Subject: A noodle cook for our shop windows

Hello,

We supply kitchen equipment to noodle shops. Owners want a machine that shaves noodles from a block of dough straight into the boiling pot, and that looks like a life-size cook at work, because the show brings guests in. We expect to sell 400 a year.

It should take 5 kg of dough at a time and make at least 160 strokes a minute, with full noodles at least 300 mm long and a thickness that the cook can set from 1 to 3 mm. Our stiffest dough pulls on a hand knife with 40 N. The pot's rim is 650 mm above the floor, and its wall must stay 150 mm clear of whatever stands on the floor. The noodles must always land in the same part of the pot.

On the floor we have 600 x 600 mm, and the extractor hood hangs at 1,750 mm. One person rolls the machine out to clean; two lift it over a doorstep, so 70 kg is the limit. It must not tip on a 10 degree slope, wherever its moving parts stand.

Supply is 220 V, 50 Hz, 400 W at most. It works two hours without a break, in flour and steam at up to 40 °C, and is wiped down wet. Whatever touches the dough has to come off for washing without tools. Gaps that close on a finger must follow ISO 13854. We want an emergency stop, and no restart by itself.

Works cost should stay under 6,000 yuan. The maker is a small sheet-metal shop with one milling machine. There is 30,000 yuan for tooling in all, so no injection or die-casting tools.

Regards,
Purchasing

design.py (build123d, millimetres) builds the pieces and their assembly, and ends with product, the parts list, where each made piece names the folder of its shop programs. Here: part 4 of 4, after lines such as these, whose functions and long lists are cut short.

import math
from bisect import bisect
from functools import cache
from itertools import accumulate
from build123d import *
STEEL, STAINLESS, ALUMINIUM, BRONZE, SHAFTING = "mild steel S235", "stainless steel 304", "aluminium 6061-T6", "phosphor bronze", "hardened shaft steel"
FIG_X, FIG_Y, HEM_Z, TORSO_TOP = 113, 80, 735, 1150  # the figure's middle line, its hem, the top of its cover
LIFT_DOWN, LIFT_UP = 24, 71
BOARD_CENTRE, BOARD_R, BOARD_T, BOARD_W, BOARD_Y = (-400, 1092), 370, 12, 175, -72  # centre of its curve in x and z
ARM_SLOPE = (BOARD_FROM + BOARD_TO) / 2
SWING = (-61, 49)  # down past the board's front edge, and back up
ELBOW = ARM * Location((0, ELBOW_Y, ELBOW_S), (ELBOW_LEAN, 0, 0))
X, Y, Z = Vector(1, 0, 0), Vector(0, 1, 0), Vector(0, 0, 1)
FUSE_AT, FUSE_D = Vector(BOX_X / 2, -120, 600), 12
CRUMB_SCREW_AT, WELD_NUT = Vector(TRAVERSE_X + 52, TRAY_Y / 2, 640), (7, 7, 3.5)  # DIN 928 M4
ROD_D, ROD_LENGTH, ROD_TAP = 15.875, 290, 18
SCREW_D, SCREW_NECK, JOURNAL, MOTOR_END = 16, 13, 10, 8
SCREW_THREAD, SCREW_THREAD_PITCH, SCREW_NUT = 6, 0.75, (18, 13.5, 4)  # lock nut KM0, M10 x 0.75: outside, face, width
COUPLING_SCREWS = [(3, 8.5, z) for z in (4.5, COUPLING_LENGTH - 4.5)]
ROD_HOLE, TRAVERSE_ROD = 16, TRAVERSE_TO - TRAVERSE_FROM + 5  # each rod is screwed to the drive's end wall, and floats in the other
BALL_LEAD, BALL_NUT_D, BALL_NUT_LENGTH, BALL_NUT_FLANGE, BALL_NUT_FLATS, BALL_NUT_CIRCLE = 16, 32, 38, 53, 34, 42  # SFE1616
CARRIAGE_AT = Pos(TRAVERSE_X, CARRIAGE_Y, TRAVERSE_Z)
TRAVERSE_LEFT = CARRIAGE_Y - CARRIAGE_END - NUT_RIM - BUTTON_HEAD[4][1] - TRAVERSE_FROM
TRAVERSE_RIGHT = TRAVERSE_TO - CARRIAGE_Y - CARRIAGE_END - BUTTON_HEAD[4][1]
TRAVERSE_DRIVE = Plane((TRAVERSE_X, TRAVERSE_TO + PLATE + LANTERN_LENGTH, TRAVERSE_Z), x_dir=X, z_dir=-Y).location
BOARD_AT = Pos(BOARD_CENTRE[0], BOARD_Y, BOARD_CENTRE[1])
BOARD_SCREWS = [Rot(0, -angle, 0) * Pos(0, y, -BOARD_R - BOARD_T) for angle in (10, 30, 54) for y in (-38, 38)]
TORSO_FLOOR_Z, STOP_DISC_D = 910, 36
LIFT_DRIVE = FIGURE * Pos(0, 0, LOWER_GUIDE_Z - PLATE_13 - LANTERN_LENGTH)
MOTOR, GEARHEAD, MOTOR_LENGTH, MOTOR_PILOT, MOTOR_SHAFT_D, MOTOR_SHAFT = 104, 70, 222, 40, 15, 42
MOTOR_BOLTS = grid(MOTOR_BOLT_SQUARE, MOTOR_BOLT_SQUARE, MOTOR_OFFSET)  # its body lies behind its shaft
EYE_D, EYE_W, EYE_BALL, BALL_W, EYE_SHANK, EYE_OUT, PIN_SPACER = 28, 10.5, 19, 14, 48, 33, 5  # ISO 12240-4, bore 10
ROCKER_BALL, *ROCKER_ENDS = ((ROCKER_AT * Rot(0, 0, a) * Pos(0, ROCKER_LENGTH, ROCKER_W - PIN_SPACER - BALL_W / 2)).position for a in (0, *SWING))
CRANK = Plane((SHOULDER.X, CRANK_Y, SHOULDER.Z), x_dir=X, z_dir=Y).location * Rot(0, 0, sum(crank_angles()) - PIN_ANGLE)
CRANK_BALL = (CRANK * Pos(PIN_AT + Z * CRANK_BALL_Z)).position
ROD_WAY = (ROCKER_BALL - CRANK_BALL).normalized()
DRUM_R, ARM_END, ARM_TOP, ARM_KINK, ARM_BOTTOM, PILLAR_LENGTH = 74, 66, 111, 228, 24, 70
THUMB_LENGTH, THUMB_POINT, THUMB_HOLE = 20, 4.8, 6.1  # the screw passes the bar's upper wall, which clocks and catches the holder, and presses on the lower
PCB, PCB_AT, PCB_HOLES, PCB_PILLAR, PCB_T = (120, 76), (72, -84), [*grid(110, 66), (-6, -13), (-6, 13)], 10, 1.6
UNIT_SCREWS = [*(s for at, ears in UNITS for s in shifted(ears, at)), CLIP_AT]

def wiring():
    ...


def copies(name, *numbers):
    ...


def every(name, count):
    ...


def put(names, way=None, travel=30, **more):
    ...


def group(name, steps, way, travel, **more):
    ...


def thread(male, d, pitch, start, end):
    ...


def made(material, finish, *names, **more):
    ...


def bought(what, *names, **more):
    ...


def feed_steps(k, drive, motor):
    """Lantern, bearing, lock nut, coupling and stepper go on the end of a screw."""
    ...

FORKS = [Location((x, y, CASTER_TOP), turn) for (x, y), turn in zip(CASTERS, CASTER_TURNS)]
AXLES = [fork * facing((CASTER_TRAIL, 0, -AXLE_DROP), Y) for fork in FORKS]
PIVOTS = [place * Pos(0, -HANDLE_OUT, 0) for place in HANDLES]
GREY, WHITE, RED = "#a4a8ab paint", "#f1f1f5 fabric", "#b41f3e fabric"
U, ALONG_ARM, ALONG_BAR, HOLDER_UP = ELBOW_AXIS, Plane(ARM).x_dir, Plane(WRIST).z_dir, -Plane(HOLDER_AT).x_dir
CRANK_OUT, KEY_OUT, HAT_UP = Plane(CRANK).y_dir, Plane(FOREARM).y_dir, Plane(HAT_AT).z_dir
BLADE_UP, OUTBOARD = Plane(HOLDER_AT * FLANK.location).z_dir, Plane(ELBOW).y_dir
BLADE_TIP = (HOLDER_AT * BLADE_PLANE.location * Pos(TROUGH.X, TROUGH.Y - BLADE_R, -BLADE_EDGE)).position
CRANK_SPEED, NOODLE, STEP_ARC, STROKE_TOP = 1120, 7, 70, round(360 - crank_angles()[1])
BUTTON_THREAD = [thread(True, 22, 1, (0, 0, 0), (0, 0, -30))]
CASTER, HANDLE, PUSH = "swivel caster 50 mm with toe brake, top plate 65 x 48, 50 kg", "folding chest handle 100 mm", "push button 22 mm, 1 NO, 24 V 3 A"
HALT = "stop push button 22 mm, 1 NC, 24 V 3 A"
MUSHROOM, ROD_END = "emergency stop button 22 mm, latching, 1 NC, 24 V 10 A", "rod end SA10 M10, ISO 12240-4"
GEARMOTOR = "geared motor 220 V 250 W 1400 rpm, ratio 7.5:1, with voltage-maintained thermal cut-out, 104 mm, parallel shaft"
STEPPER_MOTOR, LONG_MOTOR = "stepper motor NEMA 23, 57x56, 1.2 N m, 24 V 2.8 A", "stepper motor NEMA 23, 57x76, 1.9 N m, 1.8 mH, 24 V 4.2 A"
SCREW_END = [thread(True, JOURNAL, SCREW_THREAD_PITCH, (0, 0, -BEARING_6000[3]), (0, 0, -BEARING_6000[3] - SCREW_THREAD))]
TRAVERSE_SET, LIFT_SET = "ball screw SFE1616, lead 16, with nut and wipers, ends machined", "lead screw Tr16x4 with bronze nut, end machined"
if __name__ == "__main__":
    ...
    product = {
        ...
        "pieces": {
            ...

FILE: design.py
            **made(STAINLESS, "stainless steel", "Box tray", "Box front", "Box back", "Deck", "Splash wall", "Pedestal", "Pedestal back", "Upright foot", "Upright", "Clamp boss", "Board stub",
                   "Carrier", "Right cover", "Left cover", "Torso wrap", "Arm cover", "Arm rim", "Forearm hub", "Knife bar", "Blade holder", "Rocker spacer", "Hub spacer",
                   "Crumb tray", "Crumb tray end", "Crumb tray front", "Yoke", "Guard rim", "Guard top", "Guard floor",
                   "Deck upstand", "Notch filler", "Motor hood", "Hood plate", "Bush keeper"),
            **made(ALUMINIUM, "aluminium", "Carriage", "Lantern", "Bearing cup", "Lower guide plate", "Upper guide plate", "Guide column", "Connecting rod", "Handle doubler", "Bearing spacer",
                   "Bush spacer"),
            **made(SHAFTING, "steel", "Guide rod"),
            **made("steel C45", "blackened steel", "Elbow shaft"),
            **made("alloy steel 42CrMo4", "blackened steel", "Pin spacer"),
            **made(BRONZE, "bronze", "Bush"),
            **made("stainless steel 420", "stainless steel", "Blade"),
            **made("PP", "#fbfbf4 plastic", "Dough board"),
            **made("PVC", "#dcae9c plastic", "Head"),
            **made("foam", "#ece5bf rubber", "Hand"),
            **made("fabric", WHITE, "Jacket", "Left sleeve", "Right sleeve", "Hat band", "Hat crown"),
            **made("fabric", RED, "Collar", "Oversleeve"),
            **made("FR4", "green plastic", "Control board"),
            **bought("piping cord 4 mm", "Jacket piping", finish=RED, material="fabric", grams=4),
            **bought("woven elastic band 12 mm, sewn into a ring", "Cuff elastic", finish=RED, material="rubber", grams=2),
            **bought("piping tape 3 mm", "Hat piping", finish="#3a3040 fabric", material="fabric", grams=2),
            **bought("polyester net, 110 x 110", "Jacket mesh", finish=WHITE, material="fabric", grams=2),
            **bought("hook and loop tape 16 x 245", "Jacket tape", finish=WHITE, material="fabric", grams=3),
            **bought("hook and loop tape 16 x 220", "Sleeve tape", finish=WHITE, material="fabric", grams=3),
            **bought("sew-on stud 7 mm", "Hat tack", finish="dark grey plastic", material="ABS", grams=0.1),
            **bought("coat button 19 mm", "Jacket button", finish="#c8284a plastic", material="ABS", grams=1),
            **bought(CASTER, "Caster top", finish="zinc steel", material=STEEL, grams=75),
            **bought(CASTER, "Caster fork", finish="zinc steel", material=STEEL, grams=110),
            **bought(CASTER, "Caster wheel", finish="dark grey plastic", material="PA6", grams=45),
            **bought(HANDLE, "Handle plate", "Handle bail", finish="chrome", material=STAINLESS, grams=60),
            **bought(HANDLE, "Handle grip", finish="#38363e plastic", material="PVC", grams=10),
            **bought(PUSH, "Button body", finish="chrome", material="zinc", grams=45, threads=BUTTON_THREAD),
            **bought(PUSH, "Green button", finish="#1fa888 plastic", material="PC", grams=3),
            **bought(HALT, "Red button body", finish="chrome", material="zinc", grams=45, threads=BUTTON_THREAD),
            **bought(HALT, "Red button", finish="#cc3858 plastic", material="PC", grams=3),
            **bought("legend plate for a 22 mm button", "Legend plate", finish="black plastic", material="ABS", grams=2),
            **bought(MUSHROOM, "Emergency stop body", finish="chrome", material="zinc", grams=60, threads=BUTTON_THREAD),
            **bought(MUSHROOM, "Emergency stop button", finish="#d02840 plastic", material="PC", grams=14),
            **bought("panel nut M22x1", "Button nut", finish="chrome", material="zinc", grams=8, threads=[thread(False, 22, 1, (0, 0, 0), (0, 0, 5))]),
            **bought("panel fuse holder with fuse 5x20, 250 V 6.3 A slow", "Fuse holder", finish="black plastic", material="bakelite", grams=8,
                     threads=[thread(True, FUSE_D, 1, (0, 0, 0), (0, 0, -12))]),
            **bought("panel nut M12x1", "Fuse nut", finish="black plastic", material="PA6", grams=1, threads=[thread(False, FUSE_D, 1, (0, 0, 0), (0, 0, 3))]),
            **bought("weld nut DIN 928 M4", "Weld nut", finish="stainless steel", material=STAINLESS, grams=1, threads=[thread(False, 4, 0.7, (0, 0, 0), (0, 0, WELD_NUT[2]))]),
            **bought("fan 220 V 12 W, 92 x 92 x 25, 50 m3/h", "Fan", finish="black plastic", material="PBT-GF30 V0", grams=280),
            **bought("rubber grommet for a 10 mm hole, bore 5", "Grommet", finish="black rubber", material="rubber", grams=0.6),
            **bought("rubber grommet for a 12 mm hole, bore 9", "Arm grommet", finish="black rubber", material="rubber", grams=0.6),
            **bought("EPDM closed-cell sponge seal strip 3 x 6, self-adhesive", "Pedestal seal", finish="dark grey rubber", material="foam", grams=2.5),
            **bought("double cable clip for 4 and 7 mm", "Cable clip", finish="white plastic", material="PA6", grams=2),
            **bought("GLAND M16", "Gland"), **bought("GLAND M12", "Small gland"),
            **bought("gland lock nut M12x1.5", "Small gland nut", finish="brass", material="brass C360", grams=2, threads=[thread(False, 12, 1.5, (0, 0, 0), (0, 0, 3))]),
            **bought("gland lock nut M16x1.5", "Gland nut", finish="brass", material="brass C360", grams=4, threads=[thread(False, 16, 1.5, (0, 0, 0), (0, 0, 3))]),
            **bought("earthed mains plug GB 1002, 250 V 10 A, on its cord", "Mains plug", finish="black plastic", material="PVC", grams=45),
            **bought("power supply 220 V to 24 V 6.5 A, 150 W", "Power supply", finish="aluminium", material=ALUMINIUM, grams=480),
            **bought("stepper driver 24 V 5.6 A, step and direction", "Stepper driver", finish="black plastic", material=ALUMINIUM, grams=230),
            **bought("contactor 2 pole 220 V 9 A with 1 NO holding contact, coil 24 V 2 W", "Contactor", finish="grey plastic", material="PA6 V0", grams=220),
            **bought("motor run capacitor CBB61 12 uF 450 V", "Run capacitor", finish="black plastic", material="PBT-GF30 V0", grams=80),
            **bought("terminal block 3 pole 250 V 15 A, covered", "Terminal block", finish="black plastic", material="PA6 V0", grams=25),
            **bought("ring lug M5 for the earth wires", "Earth lug", finish="brass", material="copper", grams=0.5),
            **bought("serrated lock washer DIN 6798 A M5", "Earth lock washer", finish="stainless steel", material=STAINLESS, grams=0.3),
            **bought("inductive proximity sensor TL-W5, 24 V NPN, as limit, home, stroke or drawer switch", "Sensor", finish="#e8a020 plastic", material="ABS", grams=25),
            **bought(GEARMOTOR, "Gearmotor case", finish="dark grey paint", material="aluminium A380", grams=7300,
                     threads=[thread(False, 8, 1.25, (x, y, 0), (x, y, -20)) for x, y in MOTOR_BOLTS]),
            **bought(GEARMOTOR, "Gearmotor shaft", finish="steel", material="steel C45", grams=125),
            **bought(STEPPER_MOTOR, "Stepper case", finish="black paint", material="electrical steel M400-50A", grams=680),
            **bought(STEPPER_MOTOR, "Stepper shaft", finish="steel", material="steel C45", grams=24),
            **bought(LONG_MOTOR, "Long stepper case", finish="black paint", material="electrical steel M400-50A", grams=1020),
            **bought(LONG_MOTOR, "Long stepper shaft", finish="steel", material="steel C45", grams=24),
            **bought(f"linear shaft 5/8 inch x {TRAVERSE_ROD}, hardened and ground, one end tapped M8", "Traverse rod", finish="steel", material=SHAFTING, grams=563,
                     threads=[thread(False, 8, 1.25, (0, 0, 0), (0, 0, ROD_TAP))]),
            **bought("linear ball bushing LMB10UU, 5/8 inch, with seals", "Ball bush", finish="steel", material="bearing steel 100Cr6", grams=76),
            **bought("bearing lock nut KM0, M10x0.75", "Screw lock nut with thread lock", finish="steel", material="steel C45", grams=4,
                     threads=[thread(False, JOURNAL, SCREW_THREAD_PITCH, (0, 0, 0), (0, 0, SCREW_NUT[2]))]),
            **bought("clamping beam coupling 8 to 8 mm", "Coupling", finish="aluminium", material=ALUMINIUM, grams=32,
                     threads=[thread(False, 3, 0.5, (-0.5, y, z), (-9, y, z)) for _, y, z in COUPLING_SCREWS]),
            **bought(TRAVERSE_SET, "Traverse lead screw", finish="steel", material="bearing steel 100Cr6", grams=550, threads=SCREW_END),
            **bought(TRAVERSE_SET, "Traverse nut", finish="steel", material="bearing steel 100Cr6", grams=220),
            **bought(LIFT_SET, "Lift lead screw", finish="steel", material="steel C45", grams=350, threads=SCREW_END),
            **bought(LIFT_SET, "Lift nut", finish="bronze", material=BRONZE, grams=190),
            **bought(ROD_END, "Rod end", finish="zinc steel", material="steel C45", grams=48, threads=[thread(True, 10, 1.5, (0, 0, 20), (0, 0, EYE_SHANK))]),
            **bought(ROD_END, "Rod end ball", finish="chrome", material="bearing steel 100Cr6", grams=14),
            **bought("BEARING 6000", "Screw bearing inner", "Screw bearing outer"),
            **bought("BEARING 6004", "Elbow bearing inner", "Elbow bearing outer"),
            **bought("parallel key DIN 6885 B 5x5x30", "Crank key", finish="steel", material="steel C45", grams=6),
            **bought("parallel key DIN 6885 B 6x6x20", "Hub key", finish="steel", material="steel C45", grams=6),
            **bought("parallel key DIN 6885 B 6x6x8", "Rocker key", finish="steel", material="steel C45", grams=2),
            **bought("thick washer DIN 6340 M8", "Shaft washer", "Column washer", finish="blackened steel", material="steel C45", grams=11),
            **bought("wing screw DIN 316 M8x16", "Wing screw", finish="stainless steel", material=STAINLESS, grams=22, threads=[thread(True, 8, 1.25, (0, 0, 0), (0, 0, -16))]),
            **bought("thumb screw M6x20, stainless, with a white knurled knob and a locking patch", "Thumb screw", finish="#f4f3e6 plastic", material=STAINLESS, grams=12,
                     threads=[thread(True, 6, 1, (0, 0, 0), (0, 0, -THUMB_LENGTH))]),
            **{name: {"bought": f"hexagon stand-off M{d}x{long}, male and female", "finish": "brass", "material": "brass C360", "grams": grams,
                      "threads": [thread(True, d, pitch, (0, 0, 0), (0, 0, -stud)), thread(False, d, pitch, (0, 0, long), (0, 0, long - 2 * d - 1))]}
               for name, d, pitch, long, stud, grams in (("Board pillar", 3, 0.5, PCB_PILLAR, 6, 2), ("Cover pillar", 4, 0.7, PILLAR_LENGTH, 4, 21))},
            **bought("ISO4017 M8x45", "Leg bolt"), **bought("ISO4017 M8x30", "Sensor target"), **bought("ISO4035 M8", "Target lock nut"),
            **bought("ISO7040 M8", "Leg nut"), **bought("ISO10511 M3", "Sensor nut"), **bought("ISO4035 M10", "Rod lock nut"), **bought("ISO4032 M4", "Fan nut"),
            **bought("ISO7089 M6", "Box washer"), **bought("RIVET 4x7.17", "Handle rivet"), **bought("ISO4026 M5x8", "Crank set screw with thread lock"),
            **bought("ISO2338 6x16", "Arm dowel"), **bought("ISO4762 M4x25", "Bar screw with thread lock"),
            **bought("TAPPING 3.5x9.5", "Deck screw", "Wrap screw", "Hood screw", "Filler screw"), **bought("TAPPING 3.5x6.5", "Lid screw"), **bought("TAPPING 4.2x13", "Carrier screw"),
            **bought("ISO7380 M4x6", "Unit screw", "Splash wall screw", "Side cover screw"),
            **bought("ISO7380 M4x8", "Cup screw", "Arm cover screw", "Guard screw with thread lock"),
            **bought("knurled thumb screw DIN 464 M4x8, stainless", "Crumb tray screw", finish="stainless steel", material=STAINLESS, grams=9,
                     threads=[thread(True, 4, 0.7, (0, 0, 0), (0, 0, -8))]),
            **bought("ISO7380 M4x8", "Blade screw with thread lock", finish="stainless steel", material=STAINLESS),  # A2: they run over the dough and are washed with the blade
            **bought("ISO7380 M4x10", "Retainer screw", "Keeper screw with thread lock"), **bought("ISO7380 M4x20", "Traverse nut screw"), **bought("ISO7380 M4x30", "Fan screw with thread lock"),
            **bought("ISO7380 M5x8", "Earth stud", "Caster screw with thread lock", "Foot screw with thread lock"), **bought("ISO7380 M5x12", "Guide screw"),
            **bought("ISO7380 M6x12", "Box screw", "Traverse screw"), **bought("ISO4017 M6x8", "Pedestal screw"), **bought("ISO7380 M6x14", "Yoke screw with thread lock"),
            **bought("ISO7380 M8x16", "Rod screw with thread lock", "Shaft screw with thread lock", "Column screw with thread lock"),
            **bought("ISO7380 M8x20", "Motor bolt with thread lock"), **bought("ISO4762 M8x20", "Arm bolt with thread lock"),
            **bought("ISO4762 M3x6", "Pillar screw"), **bought("ISO4762 M3x10", "Sensor screw", "Coupling screw"),
            **bought("ISO4762 M3x14", "Sensor bolt"), **bought("ISO4762 M5x16", "Lift nut screw"), **bought("ISO4762 M5x65", "Stepper screw"),
            **bought("ISO4762 M6x25", "Hub screw with thread lock"), **bought("ISO4762 M10x35", "Rod pin with thread lock"),
        },
        "bodies": {
            "frame": ["Box tray-1"],
            "torso": ["Torso frame-1", "Torso wall-1", "Bridge-1", "Neck post-1", *every("Guide rod", 4), *copies("Rod screw with thread lock", *range(3, 11)), *every("Stop disc", 4),
                      "Lift nut-1", *every("Lift nut screw", 4), "Right cover-1", "Left cover-1", *every("Side cover screw", 6), "Grommet-1", "Arm grommet-1",
                      "Small gland-1", "Small gland nut-1", "Gland-2", "Gland nut-2", "Earth lug-4", "Earth lock washer-4", "Earth stud-4", "Torso wrap-1", *every("Wrap screw", 8),
                      "Fan-1", *every("Fan screw with thread lock", 4), *every("Fan nut", 4), "Gearmotor case-1", *every("Motor bolt with thread lock", 4),
                      *every("Arm pad", 2), *every("Arm dowel", 2), *every("Arm bolt with thread lock", 4), "Arm plate-1", "Arm beam-1", *every("Cover pillar", 3), "Arm cover-1",
                      "Arm rim-1", *every("Arm cover screw", 3), "Sensor-5", *copies("Sensor screw", 5, 6), "Elbow housing-1", *every("Elbow bearing outer", 2),
                      "Bearing spacer-1", "Guard gusset-1", "Top gusset-1", "Guard rim-1", "Guard top-1", "Guard floor-1", *every("Guard screw with thread lock", 2), "Lid screw-1",
                      "Retainer-1", *every("Retainer screw", 4), "Head-1", "Hat band-1", "Hat crown-1", "Hat piping-1", "Hat tack-1", "Jacket-1", "Collar-1",
                      "Jacket piping-1", *every("Jacket button", 6), "Jacket mesh-1", "Jacket tape-1", "Sleeve tape-1", "Left sleeve-1", "Right sleeve-1", "Oversleeve-1"],
            "crank": ["Crank disc-1", "Gearmotor shaft-1", "Crank key-1", "Crank set screw with thread lock-1", "Pin spacer-1", "Pin spacer-3", "Rod end ball-1", "Rod pin with thread lock-1"],
            "rod": ["Connecting rod-1", *every("Rod end", 2), *every("Rod lock nut", 2)],
            "forearm": ["Elbow shaft-1", *every("Elbow bearing inner", 2), "Hub key-1", "Rocker key-1", "Rocker spacer-1", "Rocker-1", "Pin spacer-2", "Rod end ball-2",
                        "Pin spacer-4", "Rod pin with thread lock-2", "Forearm hub-1", "Shaft washer-1", "Shaft screw with thread lock-1", "Knife bar-1", "Hand-1", "Cuff elastic-1", "Blade holder-1", "Blade-1",
                        *every("Blade screw with thread lock", 2), "Thumb screw-1", "Hub spacer-1", *every("Hub screw with thread lock", 2), "Bar screw with thread lock-1"],
            "board": ["Carriage-1", *every("Ball bush", 4), *every("Bush spacer", 2), *every("Bush keeper", 2), *every("Keeper screw with thread lock", 4),
                      "Sensor target-1", "Target lock nut-1", "Traverse nut-1", *every("Traverse nut screw", 4),
                      "Yoke-1", *every("Yoke screw with thread lock", 4), "Upright foot-1", *every("Foot screw with thread lock", 4),
                      "Upright-1", "Clamp boss-1", "Wing screw-1", "Board stub-1", "Carrier-1", "Dough board-1", *every("Carrier screw", 6)],
            "traverse screw": ["Traverse lead screw-1", "Coupling-1", *copies("Coupling screw", 1, 2), "Long stepper shaft-1", "Screw lock nut with thread lock-1", *copies("Screw bearing inner", 1, 3)],
            "lift screw": ["Lift lead screw-1", "Coupling-2", *copies("Coupling screw", 3, 4), "Stepper shaft-1", "Screw lock nut with thread lock-2", "Screw bearing inner-2"],
            **{f"handle {k}": [f"Handle bail-{k}", f"Handle grip-{k}"] for k in (1, 2)},
            **{f"fork {k}": [f"Caster fork-{k}"] for k in (1, 2, 3, 4)},
            **{f"wheel {k}": [f"Caster wheel-{k}"] for k in (1, 2, 3, 4)},
        },
        "joins": [
            # MIG welds in the mild steel frames, with one tack on the outside of each leg sleeve; TIG in stainless, and spot welds at the laps of the box
            *([f"{frame} side angle-{i}", f"{frame} cross angle-{j}", "weld"] for frame in ("Lower", "Upper") for i in (1, 2) for j in (1, 2)),
            # The right legs stand on the lower cross angles alone
            *([f"{part}-{k}", f"{frame} side angle-{2 - k % 2}", "weld"] for part, frame in (("Leg", "Lower"), ("Caster plate", "Lower"), ("Leg stub", "Upper")) for k in (1, 2, 3, 4)
              if (part, k % 2) != ("Leg", 0)),
            *([f"{part}-{k}", f"{frame} cross angle-{(k + 1) // 2}", "weld"] for part, frame in (("Leg", "Lower"), ("Caster plate", "Lower"), ("Leg stub", "Upper")) for k in (1, 2, 3, 4)),
            *([f"Leg sleeve-{k}", f"Leg stub-{k}", "weld"] for k in (1, 2, 3, 4)),
            ["Box front-1", "Box tray-1", "weld"], ["Box back-1", "Box tray-1", "weld"], ["Weld nut-1", "Box tray-1", "weld"],
            ["Deck upstand-1", "Deck-1", "weld"], ["Pedestal seal-1", "Pedestal-1", "glue"], *([plate, "Motor hood-1", "weld"] for plate in every("Hood plate", 2)),
            ["Crumb tray end-1", "Crumb tray-1", "weld"], ["Crumb tray front-1", "Crumb tray-1", "weld"],
            ["Upright-1", "Upright foot-1", "weld"], ["Clamp boss-1", "Upright-1", "weld"], ["Board stub-1", "Carrier-1", "weld"],
            ["Torso wall-1", "Torso frame-1", "weld"], ["Bridge-1", "Torso frame-1", "weld"], ["Bridge-1", "Torso wall-1", "weld"], ["Neck post-1", "Bridge-1", "weld"],
            ["Arm beam-1", "Arm plate-1", "weld"], ["Elbow housing-1", "Arm beam-1", "weld"], *([pad, "Torso frame-1", "weld"] for pad in every("Arm pad", 2)),
            ["Arm rim-1", "Arm cover-1", "weld"], ["Guard floor-1", "Guard rim-1", "weld"],
            ["Guard gusset-1", "Arm plate-1", "weld"], ["Top gusset-1", "Arm plate-1", "weld"],
            ["Forearm hub-1", "Knife bar-1", "clamp"], *([f"Arm dowel-{k}", f"Arm pad-{k}", "press"] for k in (1, 2)),
            *([f"Bush-{4 * i + k}", seat, "press"] for i, seat in enumerate(("Lower guide plate-1", "Upper guide plate-1")) for k in (1, 2, 3, 4)),
            *([f"Screw bearing outer-{k}", f"Lantern-{k}", "press"] for k in (1, 2)),
            # The bought screws' journals are k5; they are drawn at their nominal size
            *([f"Screw bearing inner-{k}", screw, "press"] for k, screw in ((1, "Traverse lead screw-1"), (2, "Lift lead screw-1"), (3, "Traverse lead screw-1"))),
            *([f"Elbow bearing {ring}-{k}", seat, "press"] for ring, seat in (("inner", "Elbow shaft-1"), ("outer", "Elbow housing-1")) for k in (1, 2)),
            *([f"Coupling-{k}", shaft, "clamp"] for k, shafts in ((1, ("Traverse lead screw-1", "Long stepper shaft-1")), (2, ("Lift lead screw-1", "Stepper shaft-1"))) for shaft in shafts),
            ["Hand-1", "Knife bar-1", "glue"], ["Cuff elastic-1", "Hand-1", "clamp"], ["Head-1", "Torso wrap-1", "rests"], ["Hat band-1", "Head-1", "rests"],
            *([part, "Hat band-1", "sew"] for part in ("Hat crown-1", "Hat piping-1", "Hat tack-1")),
            *([part, "Jacket-1", "sew"] for part in ("Collar-1", "Jacket piping-1", "Jacket mesh-1", "Jacket tape-1", "Left sleeve-1", "Right sleeve-1", *every("Jacket button", 6))),
            ["Sleeve tape-1", "Right sleeve-1", "sew"],
            ["Oversleeve-1", "Right sleeve-1", "sew"],
        ],

        "joints": [
            {"name": "lift", "type": "slide", "on": "frame", "moves": "torso", "at": [FIG_X, FIG_Y, TORSO_FLOOR_Z], "axis": list(Z), "range": [-LIFT_DOWN, LIFT_UP]},
            {"name": "crank", "type": "hinge", "on": "torso", "moves": "crank", "at": list(CRANK.position), "axis": list(Y)},
            {"name": "swing", "type": "hinge", "on": "torso", "moves": "forearm", "at": list(ELBOW.position), "axis": list(U), "range": [SWING[0] - 1, SWING[1] + 1]},  # all that the crank gives
            # A rod end turns freely about its pin and tips 13 degrees across it; these ranges are the part of that which the rod uses
            {"name": "rod", "type": "ball", "on": "forearm", "moves": "rod", "at": list(ROCKER_BALL), "axis": list(ROD_WAY), "range": {"tilt": [-65, 65], "lean": [-65, 65], "turn": [-13, 13]}},
            {"name": "traverse", "type": "slide", "on": "frame", "moves": "board", "at": list(CARRIAGE_AT.position), "axis": list(Y), "range": [-TRAVERSE_LEFT, TRAVERSE_RIGHT]},
            {"name": "traverse screw", "type": "hinge", "on": "frame", "moves": "traverse screw", "at": list(TRAVERSE_DRIVE.position), "axis": list(Y)},
            {"name": "lift screw", "type": "hinge", "on": "frame", "moves": "lift screw", "at": list(LIFT_DRIVE.position), "axis": list(Z)},
            *({"name": f"handle {k}", "type": "hinge", "on": "frame", "moves": f"handle {k}", "at": list(place.position), "axis": list(-Plane(place).x_dir),
               "range": [0, 90], "holds_by": "hand"} for k, place in enumerate(PIVOTS, 1)),
            *({"name": f"swivel {k}", "type": "hinge", "on": "frame", "moves": f"fork {k}", "at": list(fork.position), "axis": list(Z)} for k, fork in enumerate(FORKS, 1)),
            *({"name": f"wheel {k}", "type": "hinge", "on": f"fork {k}", "moves": f"wheel {k}", "at": list(axle.position), "axis": list(Plane(axle).z_dir)}
              for k, axle in enumerate(AXLES, 1)),
        ],
        "stops": [
            {"joint": "lift", "at": -LIFT_DOWN, "between": ["Lift nut screw-1", "Upper guide plate-1"]},
            {"joint": "lift", "at": LIFT_UP, "between": ["Stop disc-1", "Bush-1"]},
            {"joint": "traverse", "at": -TRAVERSE_LEFT, "between": ["Traverse nut screw-1", "Traverse frame-1"]},
            {"joint": "traverse", "at": TRAVERSE_RIGHT, "between": ["Keeper screw with thread lock-1", "Traverse frame-1"]},
            *({"joint": f"handle {k}", "at": 0, "between": [f"Handle grip-{k}", "Box tray-1"]} for k in (1, 2)),
            *({"joint": f"handle {k}", "at": 90, "between": [f"Handle bail-{k}", f"Handle plate-{k}"]} for k in (1, 2)),
        ],
        "loops": [{"between": ["rod", "crank"], "type": "ball", "at": list(CRANK_BALL), "axis": list(Y)}],
        "couples": [
            {"follows": "traverse screw", "drive": "traverse", "ratio": -360 / BALL_LEAD, "between": ["Traverse lead screw-1", "Traverse nut-1"], "unit": True},
            {"follows": "lift screw", "drive": "lift", "ratio": -360 / 4, "between": ["Lift lead screw-1", "Lift nut-1"], "unit": True},
        ],
        "slings": [["Oversleeve-1", "torso", "forearm"]],
        "drives": [
            {"joint": "crank", "by": ["Gearmotor case-1", "Gearmotor shaft-1"], "rated": 10.3, "peak": 16, "speed": CRANK_SPEED},  # 1.7 N m x 7.5 x 0.81
            {"joint": "lift", "by": ["Stepper case-1", "Stepper shaft-1"], "rated": 450, "peak": 600, "speed": 10},
            # A step of the board with 5 kg of dough takes 210 N: 90 for the mass, 105 for rotor and screw, 15 for seals and wipers.
            {"joint": "traverse", "by": ["Long stepper case-1", "Long stepper shaft-1"], "rated": 380, "peak": 600, "speed": 150},  # 1.1 N m at 560 rpm x 2 pi x 0.9 / lead
        ],
        "tools": [{"on": "Blade-1", "at": list(BLADE_TIP), "payload_kg": 0.05},  # a noodle
                  {"on": "Dough board-1", "at": list((BOARD_AT * Rot(0, -ARM_SLOPE, 0) * Pos(0, 0, -BOARD_R)).position), "payload_kg": 5}],  # the dough
        "carries": [{"on": ["Dough board-1"], "newtons": 50}],
        # Rails
        #   220 V 50 Hz, 2.5 A: cord, gland, terminal block, 6.3 A fuse in the live core; on to the contactor and the power supply.
        #   Earth: a stud with a lock washer on the base plate for the cord alone, one each for supply and motor, and one on the torso frame.
        #   24 V, 6.5 A: power supply to the control board (0.3 A), and through the emergency stop and a relay on that board to both stepper drivers (set to 4.2 and 2.8 A; they draw 3.6 and 1.5 A at most) and the contactor's coil.
        #   5 V, 0.5 A: made on the control board for the controller and the drivers' opto inputs.
        # Loads and inputs
        #   Gearmotor (1.8 A): live and neutral from the contactor, the second winding through the run capacitor, and earth,
        #     in one cable from a clip on the base plate, with slack for the lift, to a gland in the torso's floor.
        #   Fan (12 W): two cores from the gearmotor's terminal box, ahead of its thermal cut-out.
        #   Each stepper: its driver, by a four-core cable; step and direction come from the board's two driver plugs.
        #   Contactor coil: emergency stop, a 0.5 A fuse on the board, the red button (NC), the start button or the contactor's holding contact, the coil, the board's MOSFET, the relay's second pole.
        #     So either stop, a broken wire or a loose plug drops the knife motor, and only the start button brings it back.
        #     The controller watches each link of that chain. It also opens it when the stroke sensor is silent for a second: a jam, or the motor's cut-out.
        #     The mains voltage holds that cut-out open until the contactor drops.
        #   Relay, 2 pole 10 A, coil 24 V, on the control board: its first pole feeds the drivers and, through a diode, its own coil.
        #     The start button pulls it in through another diode, and the drawer's sensor carries its coil's current.
        #     So after an emergency stop or a power cut, or with the drawer out, feeds and knife wait for the start button.
        #     The red button drops the contactor alone, and leaves this relay in.
        #     The controller lets the first press wake the feeds, and only the next one close the contactor.
        #   The four buttons share one loom; the four limit sensors, the stroke sensor and the drawer's sensor have a plug each. No two kinds of plug are alike. No wire enters the forearm.
        # The cores of the cord and of the stepper and sensor cables are not drawn apart at their terminals
        "cables": wiring(),
        "order": [
            # Both screws are turned through their nuts, the ball nut coming off its transport sleeve, and all welded groups are coated before anything is fitted to them
            put("Lower side angle-1"), put(every("Lower cross angle", 2), Z, 40), put("Lower side angle-2", Z, 40),
            put(every("Caster plate", 4), -Z, 10), put(every("Leg", 4), Z, 40),
            *(put([f"Caster top-{k}", f"Caster fork-{k}", f"Caster wheel-{k}"], -Z, 25) for k in (1, 2, 3, 4)), put(every("Caster screw with thread lock", 16), -Z, 70),
            *group("upper frame", [put("Upper side angle-1"), put(every("Upper cross angle", 2), Z, 40), put("Upper side angle-2", Z, 40), put(every("Leg stub", 4), -Z, 10),
                                   put(every("Leg sleeve", 4), -Z, 40)], Z, 80),
            put(every("Leg bolt", 4), -X, 50), put(every("Leg nut", 4), X, 15),
            *group("box", [
                put("Box tray-1"), put("Box front-1", -X), put("Box back-1", X), put("Weld nut-1", -Y, 10),
                *(step for k, way in ((1, -Y), (2, Y)) for step in (put([f"Handle plate-{k}", f"Handle bail-{k}", f"Handle grip-{k}"], way, 10), put(f"Handle doubler-{k}", -way, 30),
                                                                    put(copies("Handle rivet", *range(5 * k - 4, 5 * k + 1)), way, 10))),
                put("Sensor-6", None, path=[[0, 20, 0], [0, 0, 190]]), put(copies("Sensor bolt", 5, 6), None, path=[[0, 25, 0], [0, 0, 190]]),
                put(copies("Sensor nut", 5, 6), -Y, 10),
                put("Base plate-1", Z, 190), put("Gland-1", -Z, 12), put("Gland nut-1", Z, 190)], Z, 40),
            put(every("Box washer", 4), -Z, 10), put(every("Box screw", 4), -Z, 12),
            *group("traverse", [
                put("Traverse frame-1"), put(copies("Sensor", 1, 2), Z, 80), put(every("Sensor screw", 4), Z, 80),
                *group("carriage", [put("Carriage-1"), put(copies("Ball bush", 3, 4), Y, 40), put("Bush keeper-2", Y, 10), put(every("Keeper screw with thread lock", 4), Y, 12),
                                    put(every("Bush spacer", 2), -Y, 65), put(copies("Ball bush", 1, 2), -Y, 40), put("Bush keeper-1", -Y, 10),
                                    *group("target", [put("Sensor target-1"), put("Target lock nut-1", Z, 18)], -Z, 14),
                                    put("Traverse nut-1", -Y), put(every("Traverse nut screw", 4), -Y), put("Yoke-1", Z, 10),
                                    put(every("Yoke screw with thread lock", 4), None, path=[[0, 0, 20], [0, 60, 0]])], Z, 90),
                put(every("Traverse rod", 2), -Y, 370), put(copies("Rod screw with thread lock", 1, 2), Y, 20), put("Traverse lead screw-1", Y, 390),
                put("Bearing cup-1", -Y, 18), put(every("Cup screw", 4), -Y, 16), put(["Screw bearing outer-3", "Screw bearing inner-3"], -Y, 12), *feed_steps(1, TRAVERSE_DRIVE, "Long stepper")],
                None, 0, path=[[6, 13, 0], [0, 0, 200]]),
            put(every("Traverse screw", 4), None, path=[[0, 0, 240]]),
            *group("hood", [put("Motor hood-1"), put("Hood plate-1", -Z, 10), put("Hood plate-2", Z, 10)], Y, 90), put(every("Hood screw", 4), Y, 95),
            *group("pedestal", [put("Pedestal-1"), put(copies("Sensor", 3, 4), None, path=[[0, 5, 0], [150, 0, 0]]),
                                put(every("Sensor bolt", 4), None, path=[[0, 20, 0], [150, 0, 0]]), put(every("Sensor nut", 4), -Y, 10)], Z, 190),
            put(every("Pedestal screw", 4), Z, 380), put("Splash wall-1", Z, 190), put(every("Splash wall screw", 3), Z, 190),
            put(["Power supply-1", *every("Stepper driver", 2), "Contactor-1", "Run capacitor-1", "Terminal block-1", "Cable clip-1", *every("Earth lug", 3), *every("Board pillar", 6)], Z, 190),
            put(every("Earth lock washer", 3), Z, 190), put([*every("Unit screw", len(UNIT_SCREWS)), *every("Earth stud", 3), "Control board-1"], Z, 190), put(every("Pillar screw", 6), Z, 180),
            put(["Emergency stop body-1", "Emergency stop button-1"], -Y, 45), put("Button nut-5", None, path=[[0, 48, 0], [0, 0, 110]]),
            put("Fuse holder-1", X, 40), put("Fuse nut-1", None, path=[[-40, 0, 0], [0, 0, 110]]),
            *group("lift cage", [
                put("Lower guide plate-1"), put(every("Bush", 4), Z), put("Lift lead screw-1", Z, 45), *feed_steps(2, LIFT_DRIVE, "Stepper"),
                put(every("Guide column", 2), Z, 15), put(copies("Column washer", 1, 2), -Z, 10), put(copies("Column screw with thread lock", 1, 2), -Z, 20),
                *group("upper guide", [put("Upper guide plate-1"), put(copies("Bush", 5, 6, 7, 8), Z)], Z, 135),
                put(every("Guide rod", 4), Z, 260), put(copies("Column washer", 3, 4), Z, 10), put(copies("Column screw with thread lock", 3, 4), Z, 20),
                put(every("Stop disc", 4), -Z, 10), put(copies("Rod screw with thread lock", 7, 8, 9, 10), -Z, 20)], Z, 290),
            put(copies("Guide screw", 1, 2), -Y, 15), put(copies("Guide screw", 3, 4), Y, 15),
            put("Pedestal back-1", None, path=[[10, 0, 0], [0, 0, 200]]), put(copies("Guide screw", 5, 6), -Y, 15), put(copies("Guide screw", 7, 8), Y, 15), put("Pedestal seal-1", in_place="wound"),
            *group("torso frame", [put("Torso frame-1"), put("Torso wall-1", Z, 10), put("Bridge-1", Z), put("Neck post-1", Z, 10),
                                   put(every("Arm pad", 2), Y, 10), put(every("Arm dowel", 2), Y, 15), put("Small gland-1", -Y, 12), put("Small gland nut-1", Y, 10),
                                   put(["Grommet-1", "Gland-2", "Earth lug-4"], Z, 12), put("Gland nut-2", -Z, 10), put("Earth lock washer-4", Z, 12), put("Earth stud-4", Z, 12),
                                   put("Lift nut-1", -Z, 10), put(every("Lift nut screw", 4), -Z, 30)], Z, 105),
            put(copies("Rod screw with thread lock", 3, 4, 5, 6), Z, 240),
            put(["Gearmotor case-1", "Gearmotor shaft-1"], None, path=[[0, -MOTOR_SHAFT - 4, 0], [-200, 0, 0]]), put(every("Motor bolt with thread lock", 4), Y, 25),
            put("Crank key-1", CRANK_OUT, 8), put("Right cover-1", Y, 60), put(copies("Side cover screw", 4, 5, 6), Y, 10),
            *group("arm", [
                put("Arm plate-1"), put("Arm beam-1", Y, 10), put("Elbow housing-1", -ALONG_ARM, 10), put("Guard gusset-1", -Y, 10), put("Top gusset-1", Y, 10),
                put("Arm grommet-1", Y, 10), put("Sensor-5", Y, 12), put(copies("Sensor screw", 5, 6), Y, 15),
                *group("spindle", [put("Elbow shaft-1"), put(["Elbow bearing outer-1", "Elbow bearing inner-1"], -U, 16),
                                   put("Bearing spacer-1", U, 105), put(["Elbow bearing outer-2", "Elbow bearing inner-2"], U, 85)], -U, 120),
                put("Retainer-1", -U), put(every("Retainer screw", 4), -U, 40), put("Rocker spacer-1", U, 72), put("Rocker key-1", KEY_OUT, 30),
                put("Rocker-1", U, 68), put("Hub spacer-1", U, 58)], Y, 120),
            put(every("Arm bolt with thread lock", 4), Y, 25), put("Crank disc-1", Y, 40), put("Crank set screw with thread lock-1", CRANK_OUT, 160),
            put("Pin spacer-1", Y, 10), put("Pin spacer-2", -U, 50),
            *group("connecting rod", [put("Connecting rod-1"), *(step for k, way in ((1, -ROD_WAY), (2, ROD_WAY)) for step in group(
                f"rod end {k}", [put([f"Rod end-{k}", f"Rod end ball-{k}"]), put(f"Rod lock nut-{k}", -way, 25)], way, 20))], Y, 60),
            put("Pin spacer-3", Y, 10), put("Rod pin with thread lock-1", Y, 40), put("Pin spacer-4", -U, 10), put("Rod pin with thread lock-2", -U, 40), put(every("Cover pillar", 3), Y, 70),
            *group("arm cover", [put("Arm cover-1"), put("Arm rim-1", -Y, 10)], Y, 80), put(every("Arm cover screw", 3), Y, 12),
            *group("guard", [put("Guard rim-1"), put("Guard floor-1", -U, 10)],
                   None, 0, path=[list(-ALONG_ARM * 54), list(OUTBOARD * 6), list(-ALONG_ARM * 110)]),
            put("Guard top-1", U, 90), put(every("Guard screw with thread lock", 2), -OUTBOARD, 10), put("Lid screw-1", OUTBOARD, 10),
            # All that ends in the box is wired and plugged now, while it is open.
            *group("deck", [put("Deck-1"), put("Deck upstand-1", Z, 10), put(every("Legend plate", 4), Z, 10), *(put([f"Button body-{k}", f"Green button-{k}"], Z, 45) for k in (1, 2, 3)),
                            put(["Red button body-1", "Red button-1"], Z, 45), put(every("Button nut", 4), -Z, 45)], None, 0, path=[[0, -6, 0], [0, 0, 44], [0, -440, 0]]),
            put(every("Deck screw", 7), Z, 12), put("Notch filler-1", None, path=[[0, 1.5, 0], [0, 0, 4], [0, 30, 0]]), put(every("Filler screw", 2), Y, 12),
            *group("wrap", [put("Torso wrap-1"), put("Fan-1", -X), put(every("Fan screw with thread lock", 4), X, 35), put(every("Fan nut", 4), -X, 10)], Z, 700),
            put("Left cover-1", -Y), put(every("Side cover screw", 3), -Y, 10), put(every("Wrap screw", 4), -X, 12), put(copies("Wrap screw", 5, 6, 7, 8), X, 12),
            *group("crumb tray", [put("Crumb tray-1"), put("Crumb tray end-1", -Y, 10), put("Crumb tray front-1", Y, 10)], Y, 420), put("Crumb tray screw-1", Y, 12),
            *group("upright", [put("Upright foot-1"), put("Upright-1", Z, 10), put("Clamp boss-1", -Y, 10)], Z, 20), put(every("Foot screw with thread lock", 4), Z, 75),
            *group("board", [put("Carrier-1"), put("Board stub-1", -Z, 10), put("Dough board-1", Z, 20),
                             *(put(f"Carrier screw-{k}", -Plane(place).z_dir, 15) for k, place in enumerate(BOARD_SCREWS, 1))], Z, 70),
            put("Wing screw-1", -Y, 20), put("Hub key-1", KEY_OUT, 20),
            *group("forearm", [put("Forearm hub-1"), put("Knife bar-1", -KEY_OUT, 30), put("Bar screw with thread lock-1", U, 26), put(every("Hub screw with thread lock", 2), U, 26),
                               put("Hand-1", ALONG_BAR, 160)], U, 30),
            put("Shaft washer-1", U, 10), put("Shaft screw with thread lock-1", U, 20),
            *group("cutter", [put("Blade holder-1"), put("Blade-1", BLADE_UP), put(every("Blade screw with thread lock", 2), BLADE_UP, 10)], ALONG_BAR, 30),
            put("Thumb screw-1", HOLDER_UP, 22),
            # The jacket is sewn complete, laid round torso and arm, and shut; its front opening is drawn shut, and its parts go on one by one
            put("Jacket-1", in_place="opened"), put("Jacket tape-1", in_place="opened"), put("Right sleeve-1", in_place="opened"), put("Sleeve tape-1", in_place="opened"),
            put("Cuff elastic-1", in_place="threaded"), put("Oversleeve-1", in_place="threaded"), put("Jacket mesh-1", X, 10),
            put("Left sleeve-1", -Y, 10), put(["Jacket piping-1", *every("Jacket button", 6)], -X, 20), put("Collar-1", Z, 290), put("Head-1", Z, 290),
            *group("hat", [put("Hat band-1"), put("Hat piping-1", HAT_UP, 10), put("Hat crown-1", HAT_UP, 10), put("Hat tack-1", -X, 10)], HAT_UP, 110),
            put("Mains plug-1", X, 10),
        ],
        "show": [
            {"move": {"lift": -12, "traverse": -8 * NOODLE}, "seconds": 1.3, "steady": True},
            *(step for k in range(16) for step in (
                {"move": {"crank": STROKE_TOP + 360 * k - STEP_ARC / 2}, "seconds": (360 - STEP_ARC) / CRANK_SPEED, "steady": True},
                {"move": {"crank": STROKE_TOP + 360 * k + STEP_ARC / 2, "traverse": (k - 7) * NOODLE}, "seconds": STEP_ARC / CRANK_SPEED, "steady": True})),
        ],
        "spec": {"grams": 63500, "volts": 220, "watts": 400, "size": [None, None, 1480],
                 "loads": [{"on": "Blade-1", "newtons": 40, "way": list(ALONG_ARM), "at": list(BLADE_TIP)}]},
    }
